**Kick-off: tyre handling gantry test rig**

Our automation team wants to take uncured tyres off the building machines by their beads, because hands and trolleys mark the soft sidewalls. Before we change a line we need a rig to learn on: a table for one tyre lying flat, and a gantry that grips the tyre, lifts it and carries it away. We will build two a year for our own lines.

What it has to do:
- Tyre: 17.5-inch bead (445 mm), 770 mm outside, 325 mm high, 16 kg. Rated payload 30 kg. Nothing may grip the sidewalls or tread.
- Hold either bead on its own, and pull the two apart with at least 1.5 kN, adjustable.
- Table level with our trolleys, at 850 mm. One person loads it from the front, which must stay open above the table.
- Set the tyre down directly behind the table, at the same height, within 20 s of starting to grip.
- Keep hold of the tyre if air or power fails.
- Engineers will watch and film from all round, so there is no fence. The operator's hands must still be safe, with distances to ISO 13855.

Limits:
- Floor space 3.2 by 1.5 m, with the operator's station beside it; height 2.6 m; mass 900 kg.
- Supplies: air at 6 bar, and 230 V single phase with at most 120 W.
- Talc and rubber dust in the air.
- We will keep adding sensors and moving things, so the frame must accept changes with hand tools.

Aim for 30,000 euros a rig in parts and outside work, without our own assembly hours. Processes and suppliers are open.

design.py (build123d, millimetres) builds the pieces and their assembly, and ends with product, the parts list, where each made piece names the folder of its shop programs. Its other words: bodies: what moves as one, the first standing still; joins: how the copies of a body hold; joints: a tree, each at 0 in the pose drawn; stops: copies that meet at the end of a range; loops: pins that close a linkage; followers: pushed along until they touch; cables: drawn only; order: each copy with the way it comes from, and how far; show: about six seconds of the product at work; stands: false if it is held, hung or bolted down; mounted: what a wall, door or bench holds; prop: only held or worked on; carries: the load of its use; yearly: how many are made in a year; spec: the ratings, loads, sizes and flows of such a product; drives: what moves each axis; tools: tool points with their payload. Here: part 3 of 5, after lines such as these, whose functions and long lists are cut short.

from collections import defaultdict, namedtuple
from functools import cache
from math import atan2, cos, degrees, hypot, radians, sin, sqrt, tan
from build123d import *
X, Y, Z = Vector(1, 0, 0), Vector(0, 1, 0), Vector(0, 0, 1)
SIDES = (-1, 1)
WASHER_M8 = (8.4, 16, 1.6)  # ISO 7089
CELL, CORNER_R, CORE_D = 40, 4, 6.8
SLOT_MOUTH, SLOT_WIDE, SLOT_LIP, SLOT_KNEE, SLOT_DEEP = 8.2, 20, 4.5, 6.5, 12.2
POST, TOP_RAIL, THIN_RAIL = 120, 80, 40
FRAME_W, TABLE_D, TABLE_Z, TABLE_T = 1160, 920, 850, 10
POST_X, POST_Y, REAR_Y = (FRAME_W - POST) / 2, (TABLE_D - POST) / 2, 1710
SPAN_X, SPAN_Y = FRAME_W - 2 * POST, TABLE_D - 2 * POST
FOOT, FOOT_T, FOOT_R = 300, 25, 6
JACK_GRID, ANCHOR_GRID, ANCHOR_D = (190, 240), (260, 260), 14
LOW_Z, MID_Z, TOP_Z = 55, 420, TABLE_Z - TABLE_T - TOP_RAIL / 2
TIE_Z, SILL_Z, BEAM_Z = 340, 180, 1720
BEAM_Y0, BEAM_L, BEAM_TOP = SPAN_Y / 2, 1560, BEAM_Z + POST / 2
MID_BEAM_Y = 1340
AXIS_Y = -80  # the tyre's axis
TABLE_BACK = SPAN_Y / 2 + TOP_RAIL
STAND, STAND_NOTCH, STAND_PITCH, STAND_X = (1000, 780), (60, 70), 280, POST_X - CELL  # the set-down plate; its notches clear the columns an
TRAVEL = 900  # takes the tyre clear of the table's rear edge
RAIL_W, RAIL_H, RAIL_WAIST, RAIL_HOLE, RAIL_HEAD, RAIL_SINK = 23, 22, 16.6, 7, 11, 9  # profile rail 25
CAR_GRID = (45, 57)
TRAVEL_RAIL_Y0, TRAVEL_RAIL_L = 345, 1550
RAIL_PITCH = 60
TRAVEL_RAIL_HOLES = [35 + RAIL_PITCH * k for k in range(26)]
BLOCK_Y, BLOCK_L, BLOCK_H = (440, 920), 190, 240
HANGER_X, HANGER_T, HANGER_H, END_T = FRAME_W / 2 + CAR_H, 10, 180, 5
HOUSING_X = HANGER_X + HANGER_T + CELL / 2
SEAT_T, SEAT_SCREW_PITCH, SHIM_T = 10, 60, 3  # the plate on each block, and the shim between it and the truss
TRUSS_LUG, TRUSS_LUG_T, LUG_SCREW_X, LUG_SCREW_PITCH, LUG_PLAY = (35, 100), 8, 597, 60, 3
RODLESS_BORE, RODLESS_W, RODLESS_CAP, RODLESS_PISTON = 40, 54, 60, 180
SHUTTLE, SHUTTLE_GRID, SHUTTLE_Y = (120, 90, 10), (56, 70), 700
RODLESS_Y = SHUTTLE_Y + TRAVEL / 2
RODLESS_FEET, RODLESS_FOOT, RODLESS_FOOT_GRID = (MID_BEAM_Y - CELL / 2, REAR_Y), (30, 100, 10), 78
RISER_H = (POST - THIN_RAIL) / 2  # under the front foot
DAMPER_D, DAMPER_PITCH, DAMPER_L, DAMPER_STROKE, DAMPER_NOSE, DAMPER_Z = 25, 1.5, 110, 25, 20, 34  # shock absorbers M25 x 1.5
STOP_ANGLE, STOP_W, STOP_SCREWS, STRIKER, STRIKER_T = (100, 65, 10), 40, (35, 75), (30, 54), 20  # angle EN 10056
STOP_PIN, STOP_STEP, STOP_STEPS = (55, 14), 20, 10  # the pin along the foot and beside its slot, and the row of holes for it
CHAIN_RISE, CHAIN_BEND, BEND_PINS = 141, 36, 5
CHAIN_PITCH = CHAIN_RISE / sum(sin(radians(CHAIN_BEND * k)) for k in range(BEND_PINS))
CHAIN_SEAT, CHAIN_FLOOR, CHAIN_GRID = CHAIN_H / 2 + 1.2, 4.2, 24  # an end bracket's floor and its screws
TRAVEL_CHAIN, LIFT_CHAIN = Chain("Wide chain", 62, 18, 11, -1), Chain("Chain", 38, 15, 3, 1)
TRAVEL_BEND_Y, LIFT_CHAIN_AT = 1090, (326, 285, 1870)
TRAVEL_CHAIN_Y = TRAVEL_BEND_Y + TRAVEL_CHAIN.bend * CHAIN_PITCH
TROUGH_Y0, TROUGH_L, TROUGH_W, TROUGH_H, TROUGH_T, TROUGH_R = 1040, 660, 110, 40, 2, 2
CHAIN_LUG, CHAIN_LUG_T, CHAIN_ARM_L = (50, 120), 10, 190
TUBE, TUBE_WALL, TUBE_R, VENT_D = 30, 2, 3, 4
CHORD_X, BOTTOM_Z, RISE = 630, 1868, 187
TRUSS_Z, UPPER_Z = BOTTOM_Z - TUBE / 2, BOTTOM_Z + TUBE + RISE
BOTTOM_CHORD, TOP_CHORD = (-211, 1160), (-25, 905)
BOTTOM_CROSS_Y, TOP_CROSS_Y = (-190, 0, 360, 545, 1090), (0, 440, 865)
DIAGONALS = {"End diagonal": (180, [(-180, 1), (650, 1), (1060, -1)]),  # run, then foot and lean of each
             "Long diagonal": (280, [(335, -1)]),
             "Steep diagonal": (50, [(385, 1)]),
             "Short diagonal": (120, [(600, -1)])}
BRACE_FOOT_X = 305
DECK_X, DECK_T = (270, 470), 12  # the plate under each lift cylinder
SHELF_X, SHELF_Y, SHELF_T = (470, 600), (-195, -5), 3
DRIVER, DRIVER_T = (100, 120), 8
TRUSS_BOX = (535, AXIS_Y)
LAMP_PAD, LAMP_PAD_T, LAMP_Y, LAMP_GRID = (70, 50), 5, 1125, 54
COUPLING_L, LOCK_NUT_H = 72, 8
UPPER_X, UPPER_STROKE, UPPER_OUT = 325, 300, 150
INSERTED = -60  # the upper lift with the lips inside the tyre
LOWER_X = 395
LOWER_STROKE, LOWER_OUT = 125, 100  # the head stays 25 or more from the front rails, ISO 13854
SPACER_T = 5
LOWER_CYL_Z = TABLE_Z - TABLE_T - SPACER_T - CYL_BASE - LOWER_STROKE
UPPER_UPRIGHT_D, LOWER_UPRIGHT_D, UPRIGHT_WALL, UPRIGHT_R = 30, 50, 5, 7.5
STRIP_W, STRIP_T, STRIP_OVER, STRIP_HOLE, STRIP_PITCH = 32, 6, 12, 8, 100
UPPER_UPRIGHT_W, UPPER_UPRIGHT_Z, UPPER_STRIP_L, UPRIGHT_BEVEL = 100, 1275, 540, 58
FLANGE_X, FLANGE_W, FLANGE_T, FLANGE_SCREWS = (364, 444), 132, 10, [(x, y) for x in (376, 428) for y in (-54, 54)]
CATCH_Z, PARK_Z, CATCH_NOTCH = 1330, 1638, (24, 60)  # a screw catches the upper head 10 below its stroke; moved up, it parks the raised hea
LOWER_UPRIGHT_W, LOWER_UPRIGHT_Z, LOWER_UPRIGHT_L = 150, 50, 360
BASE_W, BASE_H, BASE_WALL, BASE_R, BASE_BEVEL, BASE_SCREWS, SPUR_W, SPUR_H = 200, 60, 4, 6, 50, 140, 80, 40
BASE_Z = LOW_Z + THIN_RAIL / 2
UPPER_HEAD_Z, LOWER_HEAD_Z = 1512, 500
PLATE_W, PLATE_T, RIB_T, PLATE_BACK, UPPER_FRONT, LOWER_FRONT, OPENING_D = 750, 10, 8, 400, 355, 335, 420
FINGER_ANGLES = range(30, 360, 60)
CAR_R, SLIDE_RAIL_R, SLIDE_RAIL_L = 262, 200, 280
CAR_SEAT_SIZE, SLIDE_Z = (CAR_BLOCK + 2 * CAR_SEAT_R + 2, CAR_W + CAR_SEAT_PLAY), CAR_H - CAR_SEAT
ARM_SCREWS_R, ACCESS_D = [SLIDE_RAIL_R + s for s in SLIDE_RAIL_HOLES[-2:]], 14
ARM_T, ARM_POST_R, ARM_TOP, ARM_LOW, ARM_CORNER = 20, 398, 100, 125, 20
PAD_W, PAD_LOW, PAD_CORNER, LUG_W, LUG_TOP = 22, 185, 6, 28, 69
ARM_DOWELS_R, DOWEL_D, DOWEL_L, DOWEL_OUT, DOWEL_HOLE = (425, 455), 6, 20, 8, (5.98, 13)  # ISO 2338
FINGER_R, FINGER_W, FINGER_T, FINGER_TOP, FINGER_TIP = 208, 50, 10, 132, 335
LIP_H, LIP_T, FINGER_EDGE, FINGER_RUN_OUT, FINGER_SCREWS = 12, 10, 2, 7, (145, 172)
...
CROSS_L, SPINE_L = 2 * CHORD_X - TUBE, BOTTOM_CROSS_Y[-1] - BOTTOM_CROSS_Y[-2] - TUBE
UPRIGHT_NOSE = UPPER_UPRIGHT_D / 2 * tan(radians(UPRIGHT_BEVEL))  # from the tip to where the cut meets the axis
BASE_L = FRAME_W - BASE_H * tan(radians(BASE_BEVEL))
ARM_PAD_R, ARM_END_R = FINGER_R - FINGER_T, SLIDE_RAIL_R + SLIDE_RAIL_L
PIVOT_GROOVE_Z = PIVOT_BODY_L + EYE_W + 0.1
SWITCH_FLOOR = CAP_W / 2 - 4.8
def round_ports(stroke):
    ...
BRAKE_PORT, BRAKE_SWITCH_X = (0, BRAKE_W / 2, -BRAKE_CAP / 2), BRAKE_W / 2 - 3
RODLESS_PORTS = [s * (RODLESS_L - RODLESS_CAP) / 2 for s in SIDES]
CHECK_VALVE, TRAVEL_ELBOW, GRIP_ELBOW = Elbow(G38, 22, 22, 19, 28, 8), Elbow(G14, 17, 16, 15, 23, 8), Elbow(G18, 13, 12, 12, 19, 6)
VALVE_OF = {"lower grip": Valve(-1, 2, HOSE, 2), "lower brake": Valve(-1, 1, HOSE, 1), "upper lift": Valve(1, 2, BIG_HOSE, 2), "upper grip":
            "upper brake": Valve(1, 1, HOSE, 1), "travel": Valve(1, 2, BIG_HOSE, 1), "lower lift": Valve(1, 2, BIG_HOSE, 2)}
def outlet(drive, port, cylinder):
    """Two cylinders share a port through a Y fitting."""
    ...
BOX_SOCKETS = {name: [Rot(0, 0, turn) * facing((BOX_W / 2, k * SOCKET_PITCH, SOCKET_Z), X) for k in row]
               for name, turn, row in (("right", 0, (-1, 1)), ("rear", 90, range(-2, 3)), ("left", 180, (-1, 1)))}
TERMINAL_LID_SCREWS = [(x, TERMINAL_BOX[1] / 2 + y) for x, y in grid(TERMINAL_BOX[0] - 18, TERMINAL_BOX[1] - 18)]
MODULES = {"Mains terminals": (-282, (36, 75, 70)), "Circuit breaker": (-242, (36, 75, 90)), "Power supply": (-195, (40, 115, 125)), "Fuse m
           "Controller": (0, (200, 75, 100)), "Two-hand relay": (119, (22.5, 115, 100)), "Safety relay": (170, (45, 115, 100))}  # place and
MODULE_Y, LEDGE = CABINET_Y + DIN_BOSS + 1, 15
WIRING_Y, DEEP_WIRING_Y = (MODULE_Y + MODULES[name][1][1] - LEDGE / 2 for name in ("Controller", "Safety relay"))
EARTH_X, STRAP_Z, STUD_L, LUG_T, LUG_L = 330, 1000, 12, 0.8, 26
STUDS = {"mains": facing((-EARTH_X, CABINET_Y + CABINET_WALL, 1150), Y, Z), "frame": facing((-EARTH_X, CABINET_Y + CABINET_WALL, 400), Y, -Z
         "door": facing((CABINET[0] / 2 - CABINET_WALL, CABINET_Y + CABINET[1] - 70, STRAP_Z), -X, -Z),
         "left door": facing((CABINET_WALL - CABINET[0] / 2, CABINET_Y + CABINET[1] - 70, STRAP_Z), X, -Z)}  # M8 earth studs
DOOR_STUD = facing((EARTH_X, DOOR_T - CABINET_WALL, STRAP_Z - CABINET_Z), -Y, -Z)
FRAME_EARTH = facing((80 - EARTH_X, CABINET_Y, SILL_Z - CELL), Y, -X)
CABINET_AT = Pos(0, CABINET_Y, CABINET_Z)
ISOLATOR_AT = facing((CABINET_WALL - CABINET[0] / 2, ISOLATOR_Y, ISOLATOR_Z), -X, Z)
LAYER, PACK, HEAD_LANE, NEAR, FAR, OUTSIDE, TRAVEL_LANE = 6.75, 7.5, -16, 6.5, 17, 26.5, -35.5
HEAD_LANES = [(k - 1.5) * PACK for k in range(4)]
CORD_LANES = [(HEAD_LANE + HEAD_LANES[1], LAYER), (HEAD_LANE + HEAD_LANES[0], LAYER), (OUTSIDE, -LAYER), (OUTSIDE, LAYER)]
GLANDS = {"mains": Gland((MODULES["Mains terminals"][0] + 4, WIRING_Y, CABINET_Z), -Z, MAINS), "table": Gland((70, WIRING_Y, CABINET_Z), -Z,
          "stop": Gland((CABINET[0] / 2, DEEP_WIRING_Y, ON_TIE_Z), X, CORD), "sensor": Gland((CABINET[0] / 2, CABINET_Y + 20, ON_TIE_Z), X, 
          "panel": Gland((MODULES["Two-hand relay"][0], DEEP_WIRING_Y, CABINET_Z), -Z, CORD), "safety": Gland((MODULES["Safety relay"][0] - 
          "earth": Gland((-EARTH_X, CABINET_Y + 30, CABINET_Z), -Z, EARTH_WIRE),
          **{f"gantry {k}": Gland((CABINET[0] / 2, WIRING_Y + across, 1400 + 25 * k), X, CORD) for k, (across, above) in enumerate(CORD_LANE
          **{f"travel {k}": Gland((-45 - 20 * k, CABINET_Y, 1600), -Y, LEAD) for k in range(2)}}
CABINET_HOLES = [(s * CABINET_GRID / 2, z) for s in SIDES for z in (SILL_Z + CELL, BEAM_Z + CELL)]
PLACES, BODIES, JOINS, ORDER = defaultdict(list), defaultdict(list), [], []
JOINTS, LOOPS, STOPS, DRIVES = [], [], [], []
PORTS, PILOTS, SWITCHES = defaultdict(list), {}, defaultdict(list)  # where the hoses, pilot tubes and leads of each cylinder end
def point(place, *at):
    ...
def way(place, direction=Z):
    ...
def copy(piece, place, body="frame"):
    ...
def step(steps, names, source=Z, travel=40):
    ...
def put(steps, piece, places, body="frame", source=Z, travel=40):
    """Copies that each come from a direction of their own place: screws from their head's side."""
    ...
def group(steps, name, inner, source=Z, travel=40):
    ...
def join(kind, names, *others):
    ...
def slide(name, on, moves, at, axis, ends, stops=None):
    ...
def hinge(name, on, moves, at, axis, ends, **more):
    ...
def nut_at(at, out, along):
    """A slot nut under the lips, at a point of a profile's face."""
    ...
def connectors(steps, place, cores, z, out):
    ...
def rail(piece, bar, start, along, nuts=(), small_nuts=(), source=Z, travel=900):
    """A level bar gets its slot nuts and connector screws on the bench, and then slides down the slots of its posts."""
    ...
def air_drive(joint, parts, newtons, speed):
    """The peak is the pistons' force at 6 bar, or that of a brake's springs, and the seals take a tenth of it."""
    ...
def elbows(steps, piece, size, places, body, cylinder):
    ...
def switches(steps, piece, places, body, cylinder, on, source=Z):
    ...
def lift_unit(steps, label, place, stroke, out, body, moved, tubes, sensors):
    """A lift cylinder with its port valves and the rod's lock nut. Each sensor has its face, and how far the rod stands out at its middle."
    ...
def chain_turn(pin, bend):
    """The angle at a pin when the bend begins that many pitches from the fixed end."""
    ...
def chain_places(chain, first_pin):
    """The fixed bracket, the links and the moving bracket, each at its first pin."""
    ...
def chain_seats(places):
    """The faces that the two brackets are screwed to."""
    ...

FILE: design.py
def energy_chain(steps, name, chain, places, fixed, moving, screws):
    """The brackets are screwed on, and the links are clipped in between them. Gives the middle of each."""
    bodies = [fixed, *[f"{name} link {pin + 1}" for pin in range(chain.links)], moving]
    for seat, body, length in zip(chain_seats(places), (fixed, moving), screws):
        put(steps, f"{chain.piece} bracket", [seat * Pos(-CHAIN_PITCH / 2, 0, CHAIN_SEAT)], body)
        put(steps, f"Button screw M6x{length}", [seat * Pos(x, y, CHAIN_FLOOR) for x, y in CHAIN_HOLES], body)
    for pin, place in enumerate(places[1:-1]):
        steps.append({"put": [copy(f"{chain.piece} link", place, bodies[pin + 1])], "in_place": "opened"})
        turn = chain_turn(pin, chain.bend)
        hinge(f"{name} pin {pin}", bodies[pin], bodies[pin + 1], point(place), way(place, -Y), (-1 - turn, CHAIN_BEND - turn), limp=True)
    LOOPS.append({"between": bodies[-2:], "at": point(places[-1]), "axis": way(places[-1], Y)})
    return [(body, place * Pos(CHAIN_PITCH / 2, 0, 0)) for body, place in zip(bodies, places)]


TRAVEL_LINKS = chain_places(TRAVEL_CHAIN, facing((POST_X, TRAVEL_CHAIN_Y, BEAM_TOP + TROUGH_T + CHAIN_SEAT), Z, -Y))
LIFT_LINKS = chain_places(LIFT_CHAIN, facing(LIFT_CHAIN_AT, -X, Z))
UNDER_SEAT = Pos(0, 0, -CHAIN_LUG_T)


def track_strips(steps, piece, upright, w, d, taps, body):
    put(steps, piece, [upright * Pos(strip_x(w), -(d + STRIP_T) / 2, 0)], body, -Y)
    put(steps, piece, [upright * Pos(-strip_x(w), -(d + STRIP_T) / 2, 0) * Rot(0, 0, 180)], body, Y)
    put(steps, "Cap screw M5x12", [upright * facing((x, -d / 2 - STRIP_T, z), -Y) for x, z in taps], body)


def v_rollers(steps, sides, body):
    """The first side's rollers place the head; the second's float along their axes."""
    for piece, places in zip(("V roller", "Floating V roller"), sides):
        put(steps, "Roller shims", places, body)
        put(steps, piece, places, body)


def junction_box(steps, place, floor, body):
    put(steps, "Junction box", [place], body)
    put(steps, f"Cap screw M4x{12 if floor < PLATE_T else 20}", [place * facing((x, y, -floor), -Z) for x, y in BOX_HOLES], body)
    put(steps, "Junction lid", [place * Pos(0, 0, BOX_H - BOX_LID)], body)
    put(steps, "Cap screw M4x16", [place * Pos(x, y, BOX_H - LID_SINK) for x, y in grid(LID_GRID, LID_GRID)], body)


def gripper(steps, label, head, plate, grips, brake_angle):
    """The mechanism that both heads share. Its screws and follower studs are set with threadlocker."""
    body, ring = f"{label} head", f"{label} ring"
    down, up = way(head, -Z), way(head)

    for grip in grips:
        put(steps, "Pivot pin", [head * Pos(*grip.pivot, PLATE_T)], body)
    put(steps, "Sunk screw M8x20", [head * facing((*grip.pivot, 0), -Z) for grip in grips], body)

    # Ring brake
    out, across = polar(1, brake_angle), polar(1, brake_angle + 90)
    place, pad = head * facing(polar(BRAKE_R, brake_angle, BRAKE_Z), -out, across), f"{label} brake pad"
    pair = step(steps, [copy("Brake cylinder", place, body), copy("Brake piston rod", place, pad)], way(head, out), 70)
    put(steps, "Nose nut", [place * Pos(0, 0, RIB_T)], body, travel=60)
    put(steps, "Small lock nut", [place * Pos(0, 0, ROUND_OUT + 1)], pad)
    lining_at, inner = place * Pos(0, 0, BRAKE_R - RING_D / 2 - BRAKE_GAP - LINING_T), []
    carrier, = put(inner, "Brake pad", [lining_at * Pos(0, 0, -BRAKE_PAD_L)], pad)
    shoe, = put(inner, "Brake lining", [lining_at], pad)
    join("glue", [shoe], carrier)
    group(steps, carrier, inner, way(place), 70)
    face = X if label == "upper" else -X
    elbows(steps, "Grip elbow", GRIP_ELBOW, [place * facing(BRAKE_PORT, Y, face)], body, f"{label} brake")
    switches(steps, "Slot switch", [place * facing(face * BRAKE_SWITCH_X - Z * (BRAKE_CAP + BRAKE_STROKE), face, Z)], body, f"{label} brake", pair[0])

    # Carriages and their rails
    for k, a in enumerate(FINGER_ANGLES, 1):
        step(steps, [copy("Finger carriage", head * facing(polar(CAR_R, a, -SLIDE_Z), Z, polar(1, a)), body),
                     copy("Finger rail", head * facing(polar(SLIDE_RAIL_R, a, -SLIDE_Z), Z, polar(1, a)), f"{label} finger {k}")], down, 60)
    put(steps, "Cap screw M8x20", [head * Pos(at + Z * PLATE_T) for at in CAR_HOLES], body)

    # Cam ring on four rollers
    cam, = put(steps, "Cam ring", [head * Pos(0, 0, -RING_TOP - RING_T)], ring, -Z, 80)
    put(steps, "Roller sleeve", [head * Pos(at - Z * ROLLER_SLEEVE_L) for at in ROLLER_HOLES], body, -Z, 60)
    put(steps, "Ring roller", [head * facing(polar(ROLLER_R, a, BRAKE_Z), Z, polar(1, a)) for a in ROLLER_ANGLES], body, X, 30)
    put(steps, "Cap screw M10x80", [head * facing(at - Z * (ROLLER_SLEEVE_L + ROLLER_W), -Z) for at in ROLLER_HOLES], body, travel=90)
    hinge(f"{label} ring", body, ring, point(head, 0, 0, BRAKE_Z), down, (-RING_TURNED, CAM_TURN - RING_TURNED))
    slide(f"{label} brake", body, pad, point(place), way(place), (0, BRAKE_GAP))
    STOPS.extend([{"joint": f"{label} brake", "at": 0, "between": pair}, {"joint": f"{label} brake", "at": BRAKE_GAP, "between": [shoe, cam]}])
    air_drive(f"{label} brake", pair, BRAKE_FORCE, 50)

    # Sliders
    for k, a in enumerate(FINGER_ANGLES, 1):
        finger, inner, spoke = f"{label} finger {k}", [], head * Rot(0, 0, a)
        arm, = put(inner, "Slider arm", [spoke * facing((0, ARM_T / 2, 0), -Y, X)], finger)
        join("press", put(inner, "Dowel", [spoke * Pos(r, 0, DOWEL_OUT - DOWEL_L - SLIDE_Z) for r in ARM_DOWELS_R], finger), arm)
        follower, = put(inner, "Cam follower", [spoke * Pos(CAM_R, 0, -LUG_TOP)], finger)
        put(inner, "Finger", [spoke * facing((ARM_PAD_R, 0, -FINGER_TOP), X, -Z)], finger, X)
        put(inner, "Sunk screw M8x30", [spoke * facing((FINGER_R, 0, -z), X) for z in FINGER_SCREWS], finger)
        group(steps, arm, inner, down, 80)
        put(steps, "Cap screw M6x25", [spoke * Pos(r, 0, RAIL_H - RAIL_SINK - SLIDE_Z) for r in ARM_SCREWS_R], finger, travel=70)
        slide(finger, body, finger, point(spoke, CAR_R, 0, -SLIDE_Z), way(spoke, X), (CAM_SHUT - CAM_R, CAM_OPEN - CAM_R), [follower, cam])
        LOOPS.append({"between": [ring, finger], "type": "slot", "at": point(spoke, CAM_R, 0, BRAKE_Z), "axis": up, "along": way(spoke, (CAM_SLOT[1] - CAM_SLOT[0]).normalized())})

    # Grip cylinders
    cylinders = []
    for name, grip in zip((f"{label} grip", f"{label} second grip"), grips):
        barrel, rod, inner, post = f"{name} barrel", f"{name} rod", [], grip_post(grip)
        along = (post - Vector(grip.pivot)).normalized()
        place = head * facing(Vector(*grip.pivot, GRIP_Z) + along * (ROUND_BASE + GRIP_STROKE), along, -Z)
        drawn = place * Pos(0, 0, grip_out(grip))
        put(steps, "Drive post", [head * Pos(post - Z * RING_TOP)], ring, travel=100)
        cylinders += step(inner, [copy("Grip cylinder", place, barrel), copy("Grip piston rod", drawn, rod)])
        put(inner, "Small lock nut", [drawn * Pos(0, 0, ROUND_OUT)], rod)
        step(inner, [copy("Rod end", drawn * Pos(0, 0, ROD_END_AT), rod), copy("Rod end ball", head * Pos(post + Z * GRIP_Z), ring)], way(place))
        elbows(inner, "Grip elbow", GRIP_ELBOW, [place * facing((0, ROUND_D / 2, z), Y, -X) for z in round_ports(GRIP_STROKE)], barrel, name)
        switches(inner, "Barrel switch", [place * Pos(0, 0, z) * Rot(0, 0, 180) for z in (-32, -32 - GRIP_STROKE)], barrel, name, cylinders[-2], X)
        group(steps, name, inner, up, 60)
        join("snap", put(steps, "E-clip", [head * facing((*grip.pivot, PLATE_T + PIVOT_GROOVE_Z + 0.05), Z, along)], body, -X, 15), f"Pivot pin-{len(PLACES['E-clip'])}")
        put(steps, "Cap screw M10x110", [head * Pos(post + Z * (GRIP_Z + BALL_W / 2))], ring, travel=120)
        hinge(f"{name} swing", body, barrel, point(head, *grip.pivot, GRIP_Z), up, (-12, 12))
        slide(name, barrel, rod, point(place), way(place), [grip_out(grip, turn) - grip_out(grip) for turn in (0, CAM_TURN)], [follower, cam])
        LOOPS.append({"between": [rod, ring], "at": point(head, post + Z * GRIP_Z), "axis": up})
    air_drive(f"{label} grip", cylinders[:2], 2 * 295, 100)


def brake_lugs(steps, head, angle, plate, body):
    """Both are welded on while a mandrel keeps their holes in line."""
    for piece, radius in (("Brake lug", BRAKE_R), ("Brake guide", BRAKE_GUIDE_R)):
        join("weld", put(steps, piece, [head * facing(polar(radius - RIB_T, angle), polar(1, angle), polar(1, angle + 90))], body, -Y), plate)


def earth_lug(steps, stud, body="frame"):
    for piece, z in (("Earth lug", 0), ("Toothed washer", LUG_T), ("Earth nut", 2 * LUG_T)):
        put(steps, piece, [stud * Pos(0, 0, z)], body)


def loom_holders(places, on, body="frame"):
    join("glue", put(ORDER, "Loom holder", places, body), on)


# Legs and columns on their feet
POSTS = {}
for piece, bar, x, y, turn in (("Leg", LEG, -1, -POST_Y, 0), ("Leg", LEG, 1, -POST_Y, 90), ("Left column", LEFT_COLUMN, -1, POST_Y, 0), ("Right column", RIGHT_COLUMN, 1, POST_Y, 0),
                               ("Rear column", REAR_COLUMN, -1, REAR_Y, 0), ("Rear column", REAR_COLUMN, 1, REAR_Y, 0)):
    steps, foot = [], Pos(x * POST_X, y, 0)
    put(steps, "Foot plate", [foot])
    name, = put(steps, piece, [foot * Pos(0, 0, FOOT_T) * Rot(0, 0, turn)])
    put(steps, "Sunk screw M8x45", [foot * facing((dx, dy, 0), -Z) for dx, dy in CORNERS], travel=50)
    put(steps, "Jack nut", [foot * Pos(dx, dy, FOOT_T) for dx, dy in grid(*JACK_GRID)])
    put(steps, "Jack screw", [foot * Pos(dx, dy, 80) for dx, dy in grid(*JACK_GRID)])
    group(ORDER, name, steps)
    POSTS[name] = foot
ANCHORS = put(ORDER, "Anchor bolt", [foot * Pos(dx, dy, FOOT_T) for foot in POSTS.values() for dx, dy in grid(*ANCHOR_GRID)])

# Low rails, ties and what stands on them
FRONT_Y, BACK_Y, SIDE_X = (THIN_RAIL - TABLE_D) / 2, (SPAN_Y + THIN_RAIL) / 2, (FRAME_W - THIN_RAIL) / 2
TERMINAL_HOLES = [(TERMINAL_X + s * TERMINAL_GRID / 2, FRONT_Y + THIN_RAIL / 2, LOW_Z) for s in SIDES]
rail("Long rail", LONG_RAIL, (-SPAN_X / 2, FRONT_Y, LOW_Z), X, [((x, y, BASE_Z), Z) for x, y in SERVICE_HOLES] + [(at, Y) for at in TERMINAL_HOLES])
rail("Long rail", LONG_RAIL, (-SPAN_X / 2, BACK_Y, LOW_Z), X, travel=1700)
for side in SIDES:
    rail("Short rail", SHORT_RAIL, (side * SIDE_X, -SPAN_Y / 2, LOW_Z), Y, [((x, AXIS_Y + y, BASE_Z), Z) for x, y in BASE_HOLES if x * side > 0], travel=1700)
rail("Sill", SILL, (-SPAN_X / 2, REAR_Y, SILL_Z), X, [((x, CABINET_Y, z), Y) for x, z in CABINET_HOLES if z < TABLE_Z] + [(FRAME_EARTH.position, Y)], travel=1600)
for side in SIDES:
    right_tie = rail("Tie", TIE, (side * POST_X, POST_Y + POST / 2, TIE_Z), Y, travel=1450)

TERMINALS = Pos(TERMINAL_X, FRONT_Y + THIN_RAIL / 2, LOW_Z - 25)
put(ORDER, "Terminal box", [TERMINALS], travel=100)
put(ORDER, "Button screw M8x12", [facing(Vector(at) + Y * 3, Y) for at in TERMINAL_HOLES])
put(ORDER, "Terminal lid", [TERMINALS])
put(ORDER, "Button screw M4x16", [TERMINALS * Pos(x, y, TERMINAL_BOX[2]) for x, y in TERMINAL_LID_SCREWS])
steps = []
put(steps, "Service plate", [Pos(0, 0, BASE_Z)])
VALVE_PLACE, AIR_PLACE = (Pos(*at, BASE_Z + SERVICE_T) for at in (VALVES_AT, AIR_UNIT_AT))
put(steps, "Valve terminal", [VALVE_PLACE])
put(steps, "Air service unit", [AIR_PLACE])
put(steps, "Cap screw M6x14", [facing((x, y, BASE_Z), -Z) for x, y in VALVE_HOLES])
group(ORDER, "valves", steps, Z, 100)
put(ORDER, "Cap screw M8x16", [Pos(x, y, BASE_Z + SERVICE_T) for x, y in SERVICE_HOLES])

steps = []
base, = put(steps, "Base beam", [facing((-BASE_L / 2, AXIS_Y, BASE_Z + BASE_H / 2), X, Y)])
LOWER_UPRIGHTS = [facing((0, AXIS_Y + s * (LOWER_GUIDE_Y + LOWER_UPRIGHT_D / 2), LOWER_UPRIGHT_Z), Z, s * X) for s in SIDES]
for s, upright in zip(SIDES, LOWER_UPRIGHTS):
    spur = put(steps, "Base spur", [facing((0, AXIS_Y + s * BASE_W / 2, BASE_Z + BASE_H / 2), s * Y, -s * X)])
    join("weld", spur, base, *put(steps, "Lower upright", [upright], source=Y))  # MAG
welded, steps = steps, []
group(steps, "base weldment", welded)
for upright in LOWER_UPRIGHTS:
    track_strips(steps, "Lower track strip", upright, LOWER_UPRIGHT_W, LOWER_UPRIGHT_D, LOWER_STRIP_TAPS, "frame")
group(ORDER, "lower guide", steps, Z, 900)
put(ORDER, "Cap screw M8x14", [Pos(x, AXIS_Y + y, BASE_Z + BASE_WALL) for x, y in BASE_HOLES])

for y in (FRONT_Y, BACK_Y):
    rail("Long rail", LONG_RAIL, (-SPAN_X / 2, y, MID_Z), X, travel=1300)
for side in SIDES:
    rail("Short rail", SHORT_RAIL, (side * SIDE_X, -SPAN_Y / 2, MID_Z), Y, travel=1300)

# Lower head: the upper one's mechanism, turned over
LOWER_HEAD, welded, steps = Pos(0, AXIS_Y, LOWER_HEAD_Z) * Rot(0, 180, 0), [], []
plate, = put(welded, "Lower plate", [LOWER_HEAD], "lower head")
brake_lugs(welded, LOWER_HEAD, LOWER_BRAKE, plate, "lower head")
HALVES = [LOWER_HEAD * Rot(0, 0, turn) for turn in (0, 180)]
for half in HALVES:
    join("weld", put(welded, "Apron", [half * facing((0, -APRON_Y, 0), -Y, X)], "lower head", Y), plate)
    cheeks = put(welded, "Stirrup cheek", [half * facing((0, y, PLATE_T), -Y, X) for y in (-STIRRUP_Y, STIRRUP_Y + RIB_T)], "lower head", Y)
    join("weld", cheeks, plate, *put(welded, "Stirrup step", [half * Pos(LOWER_X, 0, PLATE_T + STIRRUP_L)], "lower head"))
group(steps, "lower weldment", welded)
v_rollers(steps, [[half * facing((x, -APRON_Y - WALL_T, z), -Y) for x, z in LOWER_WHEELS] for half in HALVES], "lower head")
put(steps, "Rod lock nut", [half * Pos(LOWER_X, 0, PLATE_T + STIRRUP_L - LOCK_NUT_H) for half in HALVES], "lower head", -Z)
put(steps, "Rod coupling", [half * Pos(LOWER_X, 0, PLATE_T + STIRRUP_L - LOCK_NUT_H - COUPLING_L) for half in HALVES], "lower head", -Z)
junction_box(steps, LOWER_HEAD * LOWER_BOX, PLATE_T, "lower head")
gripper(steps, "lower", LOWER_HEAD, plate, LOWER_GRIPS, LOWER_BRAKE)
group(ORDER, "lower head", steps, Z, 800)


def slot_mounted(piece, place, reach):
    put(ORDER, "Slot nut M6", [place * nut_at((0, s * reach, 0), Z, Y) for s in SIDES], source=X, travel=760)
    put(ORDER, piece, [place])
    put(ORDER, "Cap screw M6x14", [place * Pos(0, s * reach, 4) for s in SIDES])


# Stop button on the right leg, at the loading side
STOP_AT = facing((FRAME_W / 2, CELL - POST_Y, STOP_Z), X, Y)
slot_mounted("Emergency stop", STOP_AT, 46)

# Table, with the lower lift cylinders under it; the left one reports the ends of the stroke, and the right one the height
UNDER_TABLE = TABLE_Z - TABLE_T
STAND_AT = Pos(0, AXIS_Y + TRAVEL, UNDER_TABLE)  # where the tyre is set down

for side in SIDES:
    rail("Stand rail", STAND_RAIL, (side * STAND_X, POST_Y + POST / 2, TOP_Z), Y, [(point(STAND_AT, at), Z) for at in STAND_SCREWS if at[0] * side > 0])

for y, screws in (((TOP_RAIL - TABLE_D) / 2, FRONT_SCREWS), (TABLE_BACK - TOP_RAIL / 2, BACK_SCREWS)):
    rail("Long table rail", LONG_TOP_RAIL, (-SPAN_X / 2, y, TOP_Z), X, [((*at, UNDER_TABLE), Z) for at in screws])
for side in SIDES:
    rail("Short table rail", SHORT_TOP_RAIL, (side * (FRAME_W - TOP_RAIL) / 2, -SPAN_Y / 2, TOP_Z), Y, [((*at, UNDER_TABLE), Z) for at in SIDE_SCREWS[side]])
steps, LOWER_CYLINDERS = [], []
put(steps, "Table", [Pos(0, 0, UNDER_TABLE)])
put(steps, "Cylinder spacer", [Pos(side * LOWER_X, AXIS_Y, UNDER_TABLE - SPACER_T) for side in SIDES], source=-Z)
for side in SIDES:
    sensors = [("Slot switch", 1, LOWER_STROKE), ("Slot switch", 1, 0)] if side < 0 else [("Position transmitter", 1, LOWER_STROKE / 2)]
    LOWER_CYLINDERS += lift_unit(steps, "Lower", facing((side * LOWER_X, AXIS_Y, LOWER_CYL_Z), -Z, side * Y), LOWER_STROKE, LOWER_OUT, "frame", "lower head", [-side * X] * 2, sensors)
put(steps, "Sunk screw M8x30", [Pos(x, y, TABLE_Z) for x, y in LOWER_CYL_SCREWS])
group(ORDER, "table", steps, Z, 1400)
put(ORDER, "Sunk screw M8x20", [Pos(x, y, TABLE_Z) for x, y in RAIL_SCREWS])
put(ORDER, "Sunk screw M8x25", [Pos(x, y, TABLE_Z) for x, y in LEG_SCREWS])
put(ORDER, "Stand plate", [STAND_AT])
put(ORDER, "Sunk screw M8x20", [STAND_AT * Pos(x, y, TABLE_T) for x, y in STAND_SCREWS])
slide("lower lift", "frame", "lower head", (0, AXIS_Y, LOWER_HEAD_Z), Z, (LOWER_OUT - LOWER_STROKE, LOWER_OUT), LOWER_CYLINDERS[:2])
air_drive("lower lift", LOWER_CYLINDERS[:2], 2 * 1682, 100)

# Tyre sensor on the right column
SENSOR_AT = facing((POST_X - CELL, SPAN_Y / 2, EYE_SENSOR_Z), -Y, X)
slot_mounted("Tyre sensor", SENSOR_AT, 26)

# Beams, travel rails and the rodless cylinder
for name, foot in POSTS.items():
    if "column" in name:
        connectors(ORDER, foot, CORNERS, FOOT_T + COLUMN_L, Z)
TROUGH_AT = facing((POST_X, TROUGH_Y0, BEAM_TOP), Z, Y)
End = namedtuple("End", "x y travel out")  # a shock absorber's lane, the cross tube that strikes it, the travel there, and the way it points
ENDS = [End(side * x, y, at, out) for side in SIDES for x, y, at, out in ((POST_X, BOTTOM_CROSS_Y[3], 0, 1), (POST_X + CELL, BOTTOM_CROSS_Y[1], TRAVEL, -1))]
STOP_BRACKETS = [facing((end.x, end.y + end.travel - end.out * (STRIKER_T / 2 + DAMPER_NOSE), BEAM_TOP), -end.out * X, -end.out * Y) for end in ENDS]
for side in SIDES:
    nuts = [((side * FRAME_W / 2, TRAVEL_RAIL_Y0 + y, BEAM_Z), side * X) for y in TRAVEL_RAIL_HOLES] + [(point(TROUGH_AT, at), Z) for at in TROUGH_HOLES if side > 0]
    stop_nuts = [(point(bracket, x, 0, 0), Z) for bracket in STOP_BRACKETS if bracket.position.X * side > 0 for x in STOP_SCREWS]
    rail("Beam", BEAM, (side * POST_X, BEAM_Y0, BEAM_Z), Y, stop_nuts, nuts, Y, BEAM_L + 20)
FOOT_SCREWS = [[(s * RODLESS_FOOT_GRID / 2, y) for s in SIDES] for y in RODLESS_FEET]
TOP_NUTS = [[((x, y, z), Z) for x, y in row] for row, z in zip(FOOT_SCREWS, (BEAM_TOP - RISER_H, BEAM_TOP))]
rail("Middle beam", MID_BEAM, (-SPAN_X / 2, MID_BEAM_Y, BEAM_Z), X, TOP_NUTS[0], source=Y, travel=640)
rail("Rear beam", REAR_BEAM, (-SPAN_X / 2, REAR_Y, BEAM_Z), X, TOP_NUTS[1] + [((x, CABINET_Y, z), Y) for x, z in CABINET_HOLES if z > TABLE_Z], source=Y, travel=280)
for side in SIDES:
    place = facing((side * FRAME_W / 2, TRAVEL_RAIL_Y0, BEAM_Z), side * X, Y)
    guide = step(ORDER, [copy("Travel rail", place)] + [copy("Travel carriage", place * Pos(y - TRAVEL_RAIL_Y0, 0, 0), "gantry") for y in BLOCK_Y], side * X)
    for covered in (False, True):
        put(ORDER, "Cap screw M6x22", [place * Pos(y, 0, RAIL_H - RAIL_SINK) for y in TRAVEL_RAIL_HOLES if (TRAVEL_RAIL_Y0 + y in BLOCK_Y) == covered])
    ORDER[-1]["aside"] = {carriage: [0, RAIL_PITCH, 0] for carriage in guide[1:]}
RODLESS = facing((0, RODLESS_Y, BEAM_TOP), Z, Y)
put(ORDER, "Foot riser", [facing((0, RODLESS_FEET[0], BEAM_TOP - RISER_H), Z, Y)])
TRAVEL_DRIVE = step(ORDER, [copy("Rodless cylinder", RODLESS), copy("Rodless shuttle", RODLESS * Pos(-TRAVEL / 2, 0, 0), "gantry")])
for row, length in zip(FOOT_SCREWS, (60, 20)):
    put(ORDER, f"Cap screw M8x{length}", [Pos(x, y, BEAM_TOP + RODLESS_FOOT[2]) for x, y in row], travel=70)
elbows(ORDER, "Travel elbow", TRAVEL_ELBOW, [RODLESS * facing((x, -RODLESS_W / 2, RODLESS_W / 2), -Y, -s * X) for s, x in zip(SIDES, RODLESS_PORTS)], "frame", "travel")
switches(ORDER, "Slot switch", [RODLESS * facing((s * TRAVEL / 2, RODLESS_W / 2 - 3, 36), Y, X) for s in SIDES], "frame", "travel", TRAVEL_DRIVE[0])
put(ORDER, "Chain trough", [TROUGH_AT])
put(ORDER, "Button screw M6x12", [TROUGH_AT * Pos(x, y, TROUGH_T) for x, y in TROUGH_SCREWS])
slide("travel", "frame", "gantry", (0, SHUTTLE_Y, BEAM_Z), Y, (0, TRAVEL))
air_drive("travel", TRAVEL_DRIVE, 754, 200)

DAMPERS = []
for k, (end, bracket) in enumerate(zip(ENDS, STOP_BRACKETS), 1):
    name, nose, drawn = f"shock absorber {k}", bracket * facing((-DAMPER_NOSE, DAMPER_Z, 0), -X), DAMPER_STROKE if end.travel else 0
    inner, beside = [], STOP_PIN[1] * end.out * (1 if end.x > 0 else -1)
    holder, = put(inner, "Stop bracket", [bracket])
    join("press", put(inner, "Dowel", [bracket * facing((STOP_PIN[0], -DOWEL_OUT, beside), Y)]), holder)
    group(ORDER, holder, inner)
    put(ORDER, "Cap screw M8x20", [bracket * facing((x, STOP_ANGLE[2], 0), Y) for x in STOP_SCREWS])
    DAMPERS.append(step(ORDER, [copy("Shock absorber", nose), copy("Shock plunger", nose * Pos(0, 0, drawn), name)], way(nose), DAMPER_L))
    put(ORDER, "Absorber nut", [nose * Pos(0, 0, -DAMPER_NOSE)], travel=60)
    slide(name, "frame", name, point(nose), way(nose), (-drawn, DAMPER_STROKE - drawn), DAMPERS[-1])

# Truss, MAG welded in a jig
welded, G = [], "gantry"
chords = put(welded, "Bottom chord", [facing((-CHORD_X, BOTTOM_CHORD[0], BOTTOM_Z), Y, -X)], G)
crosses = put(welded, "Cross tube", [facing((-CROSS_L / 2, y, BOTTOM_Z), X, Y) for y in BOTTOM_CROSS_Y], G)
chords += put(welded, "Bottom chord", [facing((CHORD_X, BOTTOM_CHORD[0], BOTTOM_Z), Y, -X)], G, -X)
join("weld", crosses, *chords)
spine = put(welded, "Spine", [facing((0, BOTTOM_CROSS_Y[-2] + TUBE / 2, BOTTOM_Z), Y, -X)], G, Y)
join("weld", spine, *crosses[-2:])


def strut(piece, foot, lean):
    along = (lean * DIAGONALS[piece][0] + Z * RISE).normalized()
    return step(welded, [copy(piece, facing(foot, along, Z.cross(lean)), G)])


struts = [[name for piece, (run, feet) in DIAGONALS.items() for y, lean in feet for name in strut(piece, (side * CHORD_X, y, BOTTOM_Z + TUBE / 2), lean * Y)] for side in SIDES]
braces = [name for side in SIDES for name in strut("Long diagonal", (side * BRACE_FOOT_X, BOTTOM_CROSS_Y[1], BOTTOM_Z + TUBE / 2), side * X)]
tops = put(welded, "Top chord", [facing((side * CHORD_X, TOP_CHORD[0], UPPER_Z), Y, -X) for side in SIDES], G, Y)
top_crosses = put(welded, "Cross tube", [facing((-CROSS_L / 2, y, UPPER_Z), X, Y) for y in TOP_CROSS_Y], G, Y)
join("weld", top_crosses, *tops)
join("weld", braces, crosses[1], top_crosses[0])
for names, chord, top in zip(struts, chords, tops):
    join("weld", names, chord, top)
join("weld", put(welded, "Cylinder deck", [Pos(0, AXIS_Y, TRUSS_Z - DECK_T)], G, -Z) + put(welded, "Cylinder deck", [Pos(0, AXIS_Y, TRUSS_Z) * Rot(0, 180, 0)], G), *crosses[:2])
join("weld", put(welded, "Box shelf", [Pos(side * sum(SHELF_X) / 2, sum(SHELF_Y) / 2, TRUSS_Z + TUBE) for side in SIDES], G, -Y, 200), *crosses[:2])
join("weld", put(welded, "Driver plate", [Pos(0, SHUTTLE_Y, TRUSS_Z - DRIVER_T)], G, -Z), *spine)
arm = put(welded, "Chain arm", [facing((POST_X, BOTTOM_CROSS_Y[-1], BOTTOM_Z + TUBE), Y, -X)], G, Y)
join("weld", arm, crosses[-1], *put(welded, "Chain lug", [chain_seats(TRAVEL_LINKS)[1] * UNDER_SEAT], G))
join("weld", put(welded, "Chain lug", [chain_seats(LIFT_LINKS)[0] * UNDER_SEAT], G), crosses[2])
LAMP_AT = Pos(-CHORD_X, LAMP_Y, TRUSS_Z + TUBE + LAMP_PAD_T)
join("weld", put(welded, "Lamp pad", [LAMP_AT * Pos(0, 0, -LAMP_PAD_T)], G), chords[0])
HANGERS = [facing((side * HANGER_X, y, BEAM_Z), side * X, side * Y) for side in SIDES for y in BLOCK_Y]
SEATS = [hanger * facing((0, BLOCK_H / 2, HOUSING_X - HANGER_X), Y, Z) for hanger in HANGERS]
for k, seat in enumerate(SEATS):
    join("weld", put(welded, "Truss lug", [seat * Pos(0, 0, SEAT_T + SHIM_T)], G, -Z), chords[k // len(BLOCK_Y)])
FOLLOWERS = []
for k, (end, (damper, plunger)) in enumerate(zip(ENDS, DAMPERS), 1):
    striker, = put(welded, "Striker", [facing((end.x, end.y + STRIKER_T / 2, TRUSS_Z), -Y, X)], G, -Y)
    join("weld", [striker], crosses[BOTTOM_CROSS_Y.index(end.y)])
    STOPS.append({"joint": "travel", "at": end.travel, "between": [striker, damper]})
    FOLLOWERS.append({"joint": f"shock absorber {k}", "between": [plunger, striker], "toward": 1})

gantry, UPPER_CYLINDERS = [], []
group(gantry, "truss", welded)
for names, (y0, y1), z in ((chords, BOTTOM_CHORD, BOTTOM_Z), (tops, TOP_CHORD, UPPER_Z)):
    for side, name in zip(SIDES, names):
        join("press", put(gantry, "Tube plug", [facing((side * CHORD_X, y, z), out, X) for y, out in ((y0, -Y), (y1, Y))], G), name)
arm_ends = ((BOTTOM_CROSS_Y[-1], -Y), (BOTTOM_CROSS_Y[-1] + CHAIN_ARM_L, Y))
join("press", put(gantry, "Tube plug", [facing((POST_X, y, BOTTOM_Z + TUBE), out, X) for y, out in arm_ends], G), *arm)
put(gantry, "Signal lamp", [LAMP_AT], G)
put(gantry, "Cap screw M5x12", [LAMP_AT * Pos(s * LAMP_GRID / 2, 0, 5) for s in SIDES], G, travel=100)
TRUSS_BOXES = {side: Pos(side * TRUSS_BOX[0], TRUSS_BOX[1], TRUSS_Z + TUBE + SHELF_T) for side in SIDES}
for side in SIDES:
    junction_box(gantry, TRUSS_BOXES[side], SHELF_T, G)
    place = facing((side * UPPER_X, AXIS_Y, TRUSS_Z), -Z, side * Y)
    sensors = [("Slot switch", 1, UPPER_STROKE) if side < 0 else ("Position transmitter", 1, UPPER_OUT - INSERTED), ("Slot switch", -side, 0)]
    UPPER_CYLINDERS += lift_unit(gantry, "Upper", place, UPPER_STROKE, UPPER_OUT, G, "upper head", (-Z, Z), sensors)
    put(gantry, "Cap screw M8x25", [place * Pos(x, y, DECK_T) for x, y in CYL_HOLES], G)
    half, welded, steps = Pos(0, AXIS_Y, 0) * Rot(0, 0, 90 - 90 * side), [], []
    upright = half * facing((UPPER_GUIDE_X + UPPER_UPRIGHT_D / 2, 0, UPPER_UPRIGHT_Z), Z, -Y)
    flange = put(welded, "Upright flange", [half * Pos(0, 0, TRUSS_Z - DECK_T - FLANGE_T)], G)
    join("weld", put(welded, "Upper upright", [upright * Pos(0, 0, UPRIGHT_NOSE)], G, -Z), *flange)
    group(steps, f"upright weldment {side + 2}", welded)
    track_strips(steps, "Upper track strip", upright, UPPER_UPRIGHT_W, UPPER_UPRIGHT_D, UPPER_STRIP_TAPS, G)
    group(gantry, f"upper guide {side + 2}", steps, -Z)
    put(gantry, "Cap screw M8x20", [half * facing((x, y, TRUSS_Z - DECK_T - FLANGE_T), -Z) for x, y in FLANGE_SCREWS], G)

# Upper head
UPPER_HEAD, welded, steps, U = Pos(0, AXIS_Y, UPPER_HEAD_Z), [], [], "upper head"
plate, = put(welded, "Upper plate", [UPPER_HEAD], U)
brake_lugs(welded, UPPER_HEAD, UPPER_BRAKE, plate, U)
HALVES = [UPPER_HEAD * Rot(0, 0, turn) for turn in (0, 180)]
for half in HALVES:
    wall = put(welded, "Bracket wall", [half * facing((PLATE_W / 2 - WALL_T, 0, 0), X, Y)], U)
    cheeks = put(welded, "Bracket cheek", [half * facing((BRACKET_X, y, PLATE_T), -Y, X) for y in (RIB_T + 4 - BRACKET_W / 2, BRACKET_W / 2 - 4)], U, Y)
    cap = put(welded, "Bracket cap", [half * Pos(UPPER_X, 0, BRACKET_TOP - RIB_T)], U)
    join("weld", wall + cheeks, plate, *cap)
    join("weld", cheeks, *wall)
join("weld", put(welded, "Chain stand", [chain_seats(LIFT_LINKS)[1] * UNDER_SEAT], U), plate)
group(steps, "upper weldment", welded)
v_rollers(steps, [[half * facing((PLATE_W / 2, y, z), X) for y, z in UPPER_WHEELS] for half in HALVES], U)
put(steps, "Rod post", [half * Pos(UPPER_X, 0, PLATE_T) for half in HALVES], U, travel=150)
put(steps, "Cap screw M12x25", [half * facing((UPPER_X, 0, 0), -Z) for half in HALVES], U)
put(steps, "Rod lock nut", [half * Pos(UPPER_X, 0, PLATE_T + ROD_POST_L) for half in HALVES], U, travel=90)
put(steps, "Rod coupling", [half * facing((UPPER_X, 0, PLATE_T + ROD_POST_L + LOCK_NUT_H + COUPLING_L), -Z) for half in HALVES], U, -Z, 110)
for box in (FRONT_BOX, REAR_BOX):
    junction_box(steps, UPPER_HEAD * box, PLATE_T, U)
gripper(steps, "upper", UPPER_HEAD, plate, UPPER_GRIPS, UPPER_BRAKE)
group(gantry, "upper head", steps, -Z, 420)
put(gantry, "Catch screw", [facing((side * UPPER_GUIDE_X, AXIS_Y, CATCH_Z), -side * X) for side in SIDES], G)
slide("upper lift", G, U, (0, AXIS_Y, UPPER_HEAD_Z), Z, (UPPER_OUT - UPPER_STROKE, UPPER_OUT), UPPER_CYLINDERS[:2])
air_drive("upper lift", UPPER_CYLINDERS[:2], 2 * 1682, 150)

# The blocks are built on their carriages, and the gantry is set on them, shimmed and screwed down
for hanger, seat in zip(HANGERS, SEATS):
    put(ORDER, "Hanger", [hanger], G)
    put(ORDER, "Sunk screw M8x20", [hanger * Pos(x, y, HANGER_T) for x, y in grid(*CAR_GRID)], G)
    housing, steps = hanger * facing((BLOCK_L / 2, 0, HOUSING_X - HANGER_X), -X, Z), []
    name, = put(steps, "Carriage housing", [housing], G)
    put(steps, "Slot nut M8", [seat * nut_at((x, y, 0), Z, Y) for x, y in SEAT_SCREWS], G, X, BLOCK_L + 30)
    put(steps, "Truss seat", [seat], G)
    put(steps, "Sunk screw M8x20", [seat * Pos(x, y, SEAT_T) for x, y in SEAT_SCREWS], G)
    put(steps, "End plate", [housing * Pos(0, 0, z) for z in (-END_T, BLOCK_L)], G, X, 90)
    put(steps, "Button screw M8x20", [housing * facing((x, y, z), out) for z, out in ((-END_T, -Z), (BLOCK_L + END_T, Z)) for x, y in HOUSING_CORES], G)
    group(ORDER, name, steps, way(hanger), 90)
    put(ORDER, "Cap screw M8x40", [housing * facing((CELL / 2 - SLOT_DEEP, y, z), X) for y, z in HOUSING_SCREWS], G, travel=60)
put(ORDER, "Seat shim", [seat * Pos(0, 0, SEAT_T) for seat in SEATS], G)
group(ORDER, "gantry", gantry, Z, 700)
for piece, z in (("Washer M8", 0), ("Cap screw M8x25", WASHER_M8[2])):
    put(ORDER, piece, [seat * Pos(x, y, SEAT_T + SHIM_T + TRUSS_LUG_T + z) for seat in SEATS for x, y in LUG_SCREWS], G)
put(ORDER, "Cap screw M8x16", [Pos(x, SHUTTLE_Y + y, TRUSS_Z) for y, x in grid(*SHUTTLE_GRID)], G)
TRAVEL_WAY = energy_chain(ORDER, "travel chain", TRAVEL_CHAIN, TRAVEL_LINKS, "frame", G, (16, 12))
LIFT_WAY = energy_chain(ORDER, "lift chain", LIFT_CHAIN, LIFT_LINKS, G, U, (12, 12))

# Control cabinet
cabinet = put(ORDER, "Cabinet", [CABINET_AT], source=Y, travel=150)
put(ORDER, "Button screw M8x12", [facing((x, CABINET_Y + CABINET_WALL, z), Y) for x, z in CABINET_HOLES])
for piece, (x, size) in MODULES.items():
    join("snap", put(ORDER, piece, [Pos(x, MODULE_Y, DIN_Z)], source=Y), *cabinet)
put(ORDER, "Main switch", [ISOLATOR_AT], source=-Z)
put(ORDER, "Switch handle", [ISOLATOR_AT * Pos(0, 0, CABINET_WALL)])
for stud in STUDS.values():
    earth_lug(ORDER, stud)
for piece, z in (("Toothed washer", 0), ("Earth lug", LUG_T), ("Button screw M8x12", 2 * LUG_T)):  # the washer bites through the anodising
    put(ORDER, piece, [FRAME_EARTH * Pos(0, 0, z)])
DOOR_AT = CABINET_AT * Pos(0, CABINET[1], 0)
LEFT_DOOR_AT = DOOR_AT * Pos(0, 0, CABINET[2]) * Rot(0, 180, 0)
LEAF_STUDS = {"door": DOOR_AT * DOOR_STUD, "left door": LEFT_DOOR_AT * DOOR_STUD * Rot(0, 0, 180)}  # both lugs point down
for name, side, place in (("door", 1, DOOR_AT), ("left door", -1, LEFT_DOOR_AT)):
    steps = []
    door = put(steps, "Cabinet door", [place], name)
    earth_lug(steps, LEAF_STUDS[name], name)
    group(ORDER, name, steps, Y)
    hinge(name, "frame", name, point(CABINET_AT, side * CABINET[0] / 2, CABINET[1], 0), -side * Z, (0, DOOR_SWING), holds_by="hand")  # when shut, its own lock holds it
    STOPS.extend({"joint": name, "at": at, "between": cabinet + door} for at in (0, DOOR_SWING))

# Holders and ties along the loom
loom_holders([facing((SPAN_X / 2, y, TIE_Z), -X, Z) for y in (950, 1450)], right_tie)
loom_holders([facing((CABINET[0] / 2, WIRING_Y - LOOM_MIDDLE, z), X, Y) for z in (600, 1100)], *cabinet)
loom_holders([Pos(LOOM_TRUSS_X, BOTTOM_CROSS_Y[3], TRUSS_Z + TUBE)], crosses[3], G)
loom_holders([facing((-190, LIFT_CHAIN_AT[1] - 5, UPPER_HEAD_Z + PLATE_T), Z, Y)], plate, U)
ties = [copy("Cable tie", facing((x, TOP_CROSS_Y[0], UPPER_Z), X, Y), G) for x in (-220, 110, 440)]
ORDER.append({"put": ties, "in_place": "tied"})
join("tie", ties, top_crosses[0])

# The two-hand control is anchored to the floor, where the operator sees the front and the left side
PANEL_AT = Pos(PANEL_X, PANEL_Y, 0)
PANEL_BASE = put(ORDER, "Panel base", [PANEL_AT])
put(ORDER, "Control panel", [PANEL_AT])
ANCHORS += put(ORDER, "Anchor bolt", [PANEL_AT * Pos(dx, dy, FOOT_T) for dx, dy in grid(*ANCHOR_GRID)])

MAINS_PLUG, AIR_PLUG = facing((-1100, 1378, 18.5), -X, Y), facing((177, 2150, 10), Y, X)
put(ORDER, "Mains plug", [MAINS_PLUG])
put(ORDER, "Air plug", [AIR_PLUG])

# The tyre lies loose on the table, and goes with the gantry only while the upper fingers hold it
put(ORDER, "Tyre", [Pos(0, AXIS_Y, TABLE_Z)], "tyre", -Y, 800)
JOINTS.append({"name": "tyre", "type": "slide", "on": G, "moves": "tyre", "at": [0, AXIS_Y, TABLE_Z], "axis": [0, 0, 1], "range": [0, 180], "loose": True})


# ---------------------------------------------------------------- Hoses and cables

CABLES = []
PALE, BLUE, SHEATH, GREEN_YELLOW = "#c9ced8 plastic", "#5f84b8 plastic", "#7d7f7a rubber", "#9db52a plastic"
WORLD, L = Location(), "lower head"


def off(place, distance=0):
    """A point in front of a port or socket."""
    return (place * Pos(0, 0, distance)).position


def course(body, radius, *corners, up=Z, on=WORLD):
    """Places along a run with rounded corners; each heads along its own x. Plain triples are measured from the place `on`."""
    corners = [corner if isinstance(corner, Vector) else (on * Pos(corner)).position for corner in corners]
    heading = (corners[1] - corners[0]).normalized()
    up = (up - heading * up.dot(heading)).normalized() if abs(up.dot(heading)) < 0.99 else X
    places = [facing(corners[0], up, heading)]
    for corner, after in zip(corners[1:], corners[2:]):
        onward = (after - corner).normalized()
        angle = heading.get_angle(onward)
        reach = radius * tan(radians(angle / 2))
        places.append(facing(corner - heading * reach, up, heading))
        up, heading = up.rotate(Axis((0, 0, 0), heading.cross(onward)), angle), onward
        places.append(facing(corner + heading * reach, up, heading))
    return [(body, place) for place in places + [facing(corners[-1], up, heading)]]


def lane(places, across=0, above=0):
    return [[body, point(place, 0, across, above), way(place, X)] for body, place in places]


def run(d, body, *corners, on=WORLD):
    return lane(course(body, 3.2 * d, *corners, on=on))


def back(points):
    return [[body, at, [-v + 0 for v in heading]] for body, at, heading in reversed(points)]


def leaving(body, place, depth=5):
    return run(1, body, off(place, -depth), off(place, 4))


def cable(d, finish, *parts):
    CABLES.append({"d": d, "finish": finish, "through": [at for part in parts for at in part]})


def valve(drive, port, cylinder=0):
    """From a port of that drive's valve, round to the rear."""
    (side, ports, tube, count), place = VALVE_OF[drive], VALVE_PLACE * outlet(drive, port, cylinder)
    corner = off(place, 3.2 * tube + 8 + (tube + 1) * (port * count + cylinder))
    return run(tube, "frame", off(place, 2), corner, (corner.X, VALVES_AT[1] + 52, corner.Z))


def arch(port, head, toward):
    """Comes over from that side, and down into a grip cylinder's elbow."""
    body, place = port
    top = off(place, 22)
    return run(HOSE, body, top + Vector(way(head, Vector(toward).normalized())) * 26, top, off(place, -5))


def socket(box, side, number):
    return box * BOX_SOCKETS[side][number] * Pos(0, 0, SOCKET_L)


def terminal(module, across, edge):
    """A terminal on a module's upper or lower ledge."""
    x, (w, d, h) = MODULES[module]
    return Vector(x + across, MODULE_Y + d - LEDGE / 2, DIN_Z + edge * (h / 2 - LEDGE))


def level(at, z):
    return Vector(at.X, at.Y, z)


# The loom from the valves and the cabinet through both chains
LOOM_X, LOOM_LOW_Z, LOOM_TIE_Z = SPAN_X / 2 - 13, 170, TIE_Z - LOOM_MIDDLE
RISER_X = CABINET[0] / 2 + 13
CHAIN_Z, ARM_Z, LOOM_TRUSS_Z = TRAVEL_LINKS[0].position.Z, TRAVEL_LINKS[-1].position.Z, TRUSS_Z + TUBE + 14
ALONG_TIE = course("frame", 62, (LOOM_X, -200, LOOM_LOW_Z), (LOOM_X, 520, LOOM_LOW_Z), (LOOM_X, 800, LOOM_TIE_Z),
                   (LOOM_X, 1580, LOOM_TIE_Z), (RISER_X, 1730, LOOM_TIE_Z), (RISER_X, WIRING_Y, LOOM_TIE_Z), (RISER_X, WIRING_Y, 1200),
                   (LOOM_X, WIRING_Y, 1340), (LOOM_X, WIRING_Y, 1380), up=-X)
RISER_TOP = course("frame", 62, (LOOM_X, WIRING_Y, 1520), (LOOM_X, WIRING_Y, 1545), (RISER_X, WIRING_Y, 1650), (RISER_X, WIRING_Y, 1700), up=-X)
TO_GANTRY = (RISER_TOP + course("frame", 40, (RISER_X, WIRING_Y, 1740), (RISER_X, WIRING_Y, CHAIN_Z), (RISER_X + 45, WIRING_Y, CHAIN_Z), up=-X)[1:-1]
             + course("frame", 60, (RISER_X + 45, WIRING_Y, CHAIN_Z), (POST_X, WIRING_Y, CHAIN_Z), (POST_X, 1680, CHAIN_Z))[1:] + TRAVEL_WAY
             + course(G, 49, (POST_X, 1285, ARM_Z), (POST_X, 1350, ARM_Z), (LOOM_TRUSS_X, 1350, ARM_Z), (LOOM_TRUSS_X, 1060, ARM_Z),
                      (LOOM_TRUSS_X, 860, LOOM_TRUSS_Z), (LOOM_TRUSS_X, 525, LOOM_TRUSS_Z), up=-Z))
TOP_RUN_Z, DECK_RUN_Z, HEAD_RUN_X, HEAD_RUN_Z, LEAD_Y = UPPER_Z + TUBE / 2 + 5, LOOM_TRUSS_Z + 6, -278, PLATE_T + 15, SWITCH_FLOOR + 20
BESIDE, OVER_GRIP = BIG_HOSE + 0.5, 78
DIVE_X, DIVE_Z, (LIFT_X, LIFT_Y, _) = LOOM_TRUSS_X - HEAD_LANE, LOOM_TRUSS_Z + 3, LIFT_CHAIN_AT
TWIST = [(G, facing((DIVE_X, 525 - 1.5 * turn, DIVE_Z), X * sin(radians(turn)) - Z * cos(radians(turn)), -Y)) for turn in (30, 60)]  # the head's lines take a quarter turn
DIVE = TWIST + course(G, 40, (DIVE_X, 390, DIVE_Z), (DIVE_X, LIFT_Y, DIVE_Z), (DIVE_X, LIFT_Y, 1760), (LIFT_X, LIFT_Y, 1760), (LIFT_X, LIFT_Y, 1812), up=X)
LANDING = (LIFT_X - CHAIN_RISE, LIFT_Y - AXIS_Y)
ON_HEAD = course(U, 32, (*LANDING, 70), (*LANDING, HEAD_RUN_Z), (110, LANDING[1], HEAD_RUN_Z), up=X, on=UPPER_HEAD)
ROUND_HEAD = course(U, 40, (60, LANDING[1], HEAD_RUN_Z), (HEAD_RUN_X, LANDING[1], HEAD_RUN_Z), (HEAD_RUN_X, 230, HEAD_RUN_Z),
                    (HEAD_RUN_X, 130, OVER_GRIP), (HEAD_RUN_X, -20, OVER_GRIP), up=-Z, on=UPPER_HEAD)
OVER_TRUSS = course(G, 40, (398, 250, 1928), (398, 170, 1928), (585, 170, 1928), (585, 170, TOP_RUN_Z), (585, 0, TOP_RUN_Z), (-300, 0, TOP_RUN_Z))


def gantry_hose(source, across, above):
    return valve(*source) + lane(ALONG_TIE + TO_GANTRY, across, above)


def gantry_cable(number):
    start, gland, (across, above) = terminal("Controller", 75 - 18 * number, 1), Vector(GLANDS[f"gantry {number}"].at), CORD_LANES[number]
    turn = Vector(LOOM_X - above, gland.Y, gland.Z)
    return run(CORD, "frame", start, level(start, gland.Z), gland - X * 60, turn, turn + Z * 22) + lane(TO_GANTRY, across, above)


def to_head(across, above, *further):
    """From the truss down through the lift chain; across is measured in the loom."""
    return lane(DIVE + LIFT_WAY + [at for part in further for at in part], across - HEAD_LANE, above)


def head_hose(source, number, above, *further):
    return gantry_hose(source, HEAD_LANE + HEAD_LANES[number], above) + to_head(HEAD_LANE + HEAD_LANES[number], above, *further)


def barrel_leads(name, *onward):
    """The two switches of a side cylinder, to the box beside it."""
    for switch, exit_at, rest in zip(SWITCHES[name], (facing((18, 9, 0), Y), facing((18, 0, 10))), onward):
        cable(LEAD, SHEATH, leaving(f"{name} barrel", switch * exit_at, 0), rest)


# Upper head: grip cylinders, brake, and the two boxes
for k, (port, toward) in enumerate(zip(PORTS["upper grip"], ((0.6, 0.8), (0.8, 0.6)))):
    cable(HOSE, PALE, head_hose(("upper grip", k, 0), k, -LAYER, ON_HEAD), arch(port, UPPER_HEAD, toward))
for k, port in enumerate(PORTS["upper second grip"]):
    cable(HOSE, PALE, head_hose(("upper grip", k, 1), 3 - k, -LAYER, ON_HEAD, ROUND_HEAD), arch(port, UPPER_HEAD, (0.3, 1)))
(_, port), = PORTS["upper brake"]
cable(HOSE, PALE, head_hose(("upper brake", 0), 2, LAYER, ON_HEAD, ROUND_HEAD),
      run(HOSE, U, (-280, -200, 70), (-280, -384, 70), off(port, 115), off(port, -5), on=UPPER_HEAD))
front_box, rear_box = UPPER_HEAD * FRONT_BOX, UPPER_HEAD * REAR_BOX
switch, entry = SWITCHES["upper brake"][0], socket(front_box, "rear", 1)
cable(LEAD, SHEATH, run(LEAD, U, off(switch, 5), off(switch, 68), (-270, -370, 82), (-270, -215, 82), (-185, -180, 82), off(entry, 40), off(entry, -5), on=UPPER_HEAD))
entry = socket(front_box, "rear", 2)
cable(CORD, SHEATH, gantry_cable(0), to_head(*CORD_LANES[0], ON_HEAD, ROUND_HEAD), run(CORD, U, (-270, -60, 68), (-205, -150, 60), off(entry, 35), off(entry, -5), on=UPPER_HEAD))
entry, drop = socket(rear_box, "rear", 3), (LANDING[0] + LAYER, LANDING[1] + HEAD_LANES[0])
cable(CORD, SHEATH, gantry_cable(1), to_head(*CORD_LANES[1]), run(CORD, U, (*drop, 70), (*drop, PLATE_T + SOCKET_Z), off(entry, 66), off(entry, -5), on=UPPER_HEAD))
entry = socket(front_box, "rear", 4)
barrel_leads("upper second grip", back(leaving(U, socket(front_box, "rear", 3))),
             run(LEAD, U, (-270, -225, 58), (-262, -195, 58), (-245, -195, 42), off(entry, 14), off(entry, -5), on=UPPER_HEAD))

for k, switch in enumerate(SWITCHES["upper grip"]):
    entry = socket(rear_box, "left", k)
    cable(LEAD, SHEATH, leaving("upper grip barrel", switch * facing((18, 9, 0), Y), 0),
          run(LEAD, U, (20 - 120 * k, 204 - 5 * k, 26), (130, 200 - 5 * k, 14), (200, 188 - 5 * k, 14), off(entry, 55 + 5 * k), off(entry, -5), on=UPPER_HEAD))

# Gantry: lift cylinders, signal lamp, and the two boxes
(_, low), (_, high) = PORTS["Upper cylinder-2"]
cable(BIG_HOSE, PALE, gantry_hose(("upper lift", 0, 1), NEAR, LAYER), run(BIG_HOSE, G, (414, 330, 1890), (414, 230, 1890), (415, 60, DECK_RUN_Z),
                                                            (436, AXIS_Y, DECK_RUN_Z), (436, AXIS_Y, 1960), level(off(low), 1960), off(low, -5)))
cable(BIG_HOSE, PALE, gantry_hose(("upper lift", 1, 1), FAR, LAYER),
      run(BIG_HOSE, G, (403, 330, 1890), (403, 230, 1890), (405, 60, DECK_RUN_Z), (407, -55, DECK_RUN_Z), (400, -60, 2000), off(high, 140), off(high, -5)))
(_, low), (_, high) = PORTS["Upper cylinder-1"]
cable(BIG_HOSE, PALE, gantry_hose(("upper lift", 0, 0), FAR, -LAYER), lane(OVER_TRUSS),
      run(BIG_HOSE, G, (-380, 0, TOP_RUN_Z), (-460, 0, TOP_RUN_Z), (-475, -60, TOP_RUN_Z), (-460, -85, 2010), off(low, 50), off(low, -5)))
cable(BIG_HOSE, BLUE, gantry_hose(("upper lift", 1, 0), NEAR, -LAYER), lane(OVER_TRUSS, 0, -BESIDE),
      run(BIG_HOSE, G, (-330, -BESIDE, TOP_RUN_Z), (off(high).X, -BESIDE, TOP_RUN_Z), level(off(high), TOP_RUN_Z), off(high, -5)))
entry = socket(TRUSS_BOXES[-1], "rear", 3)
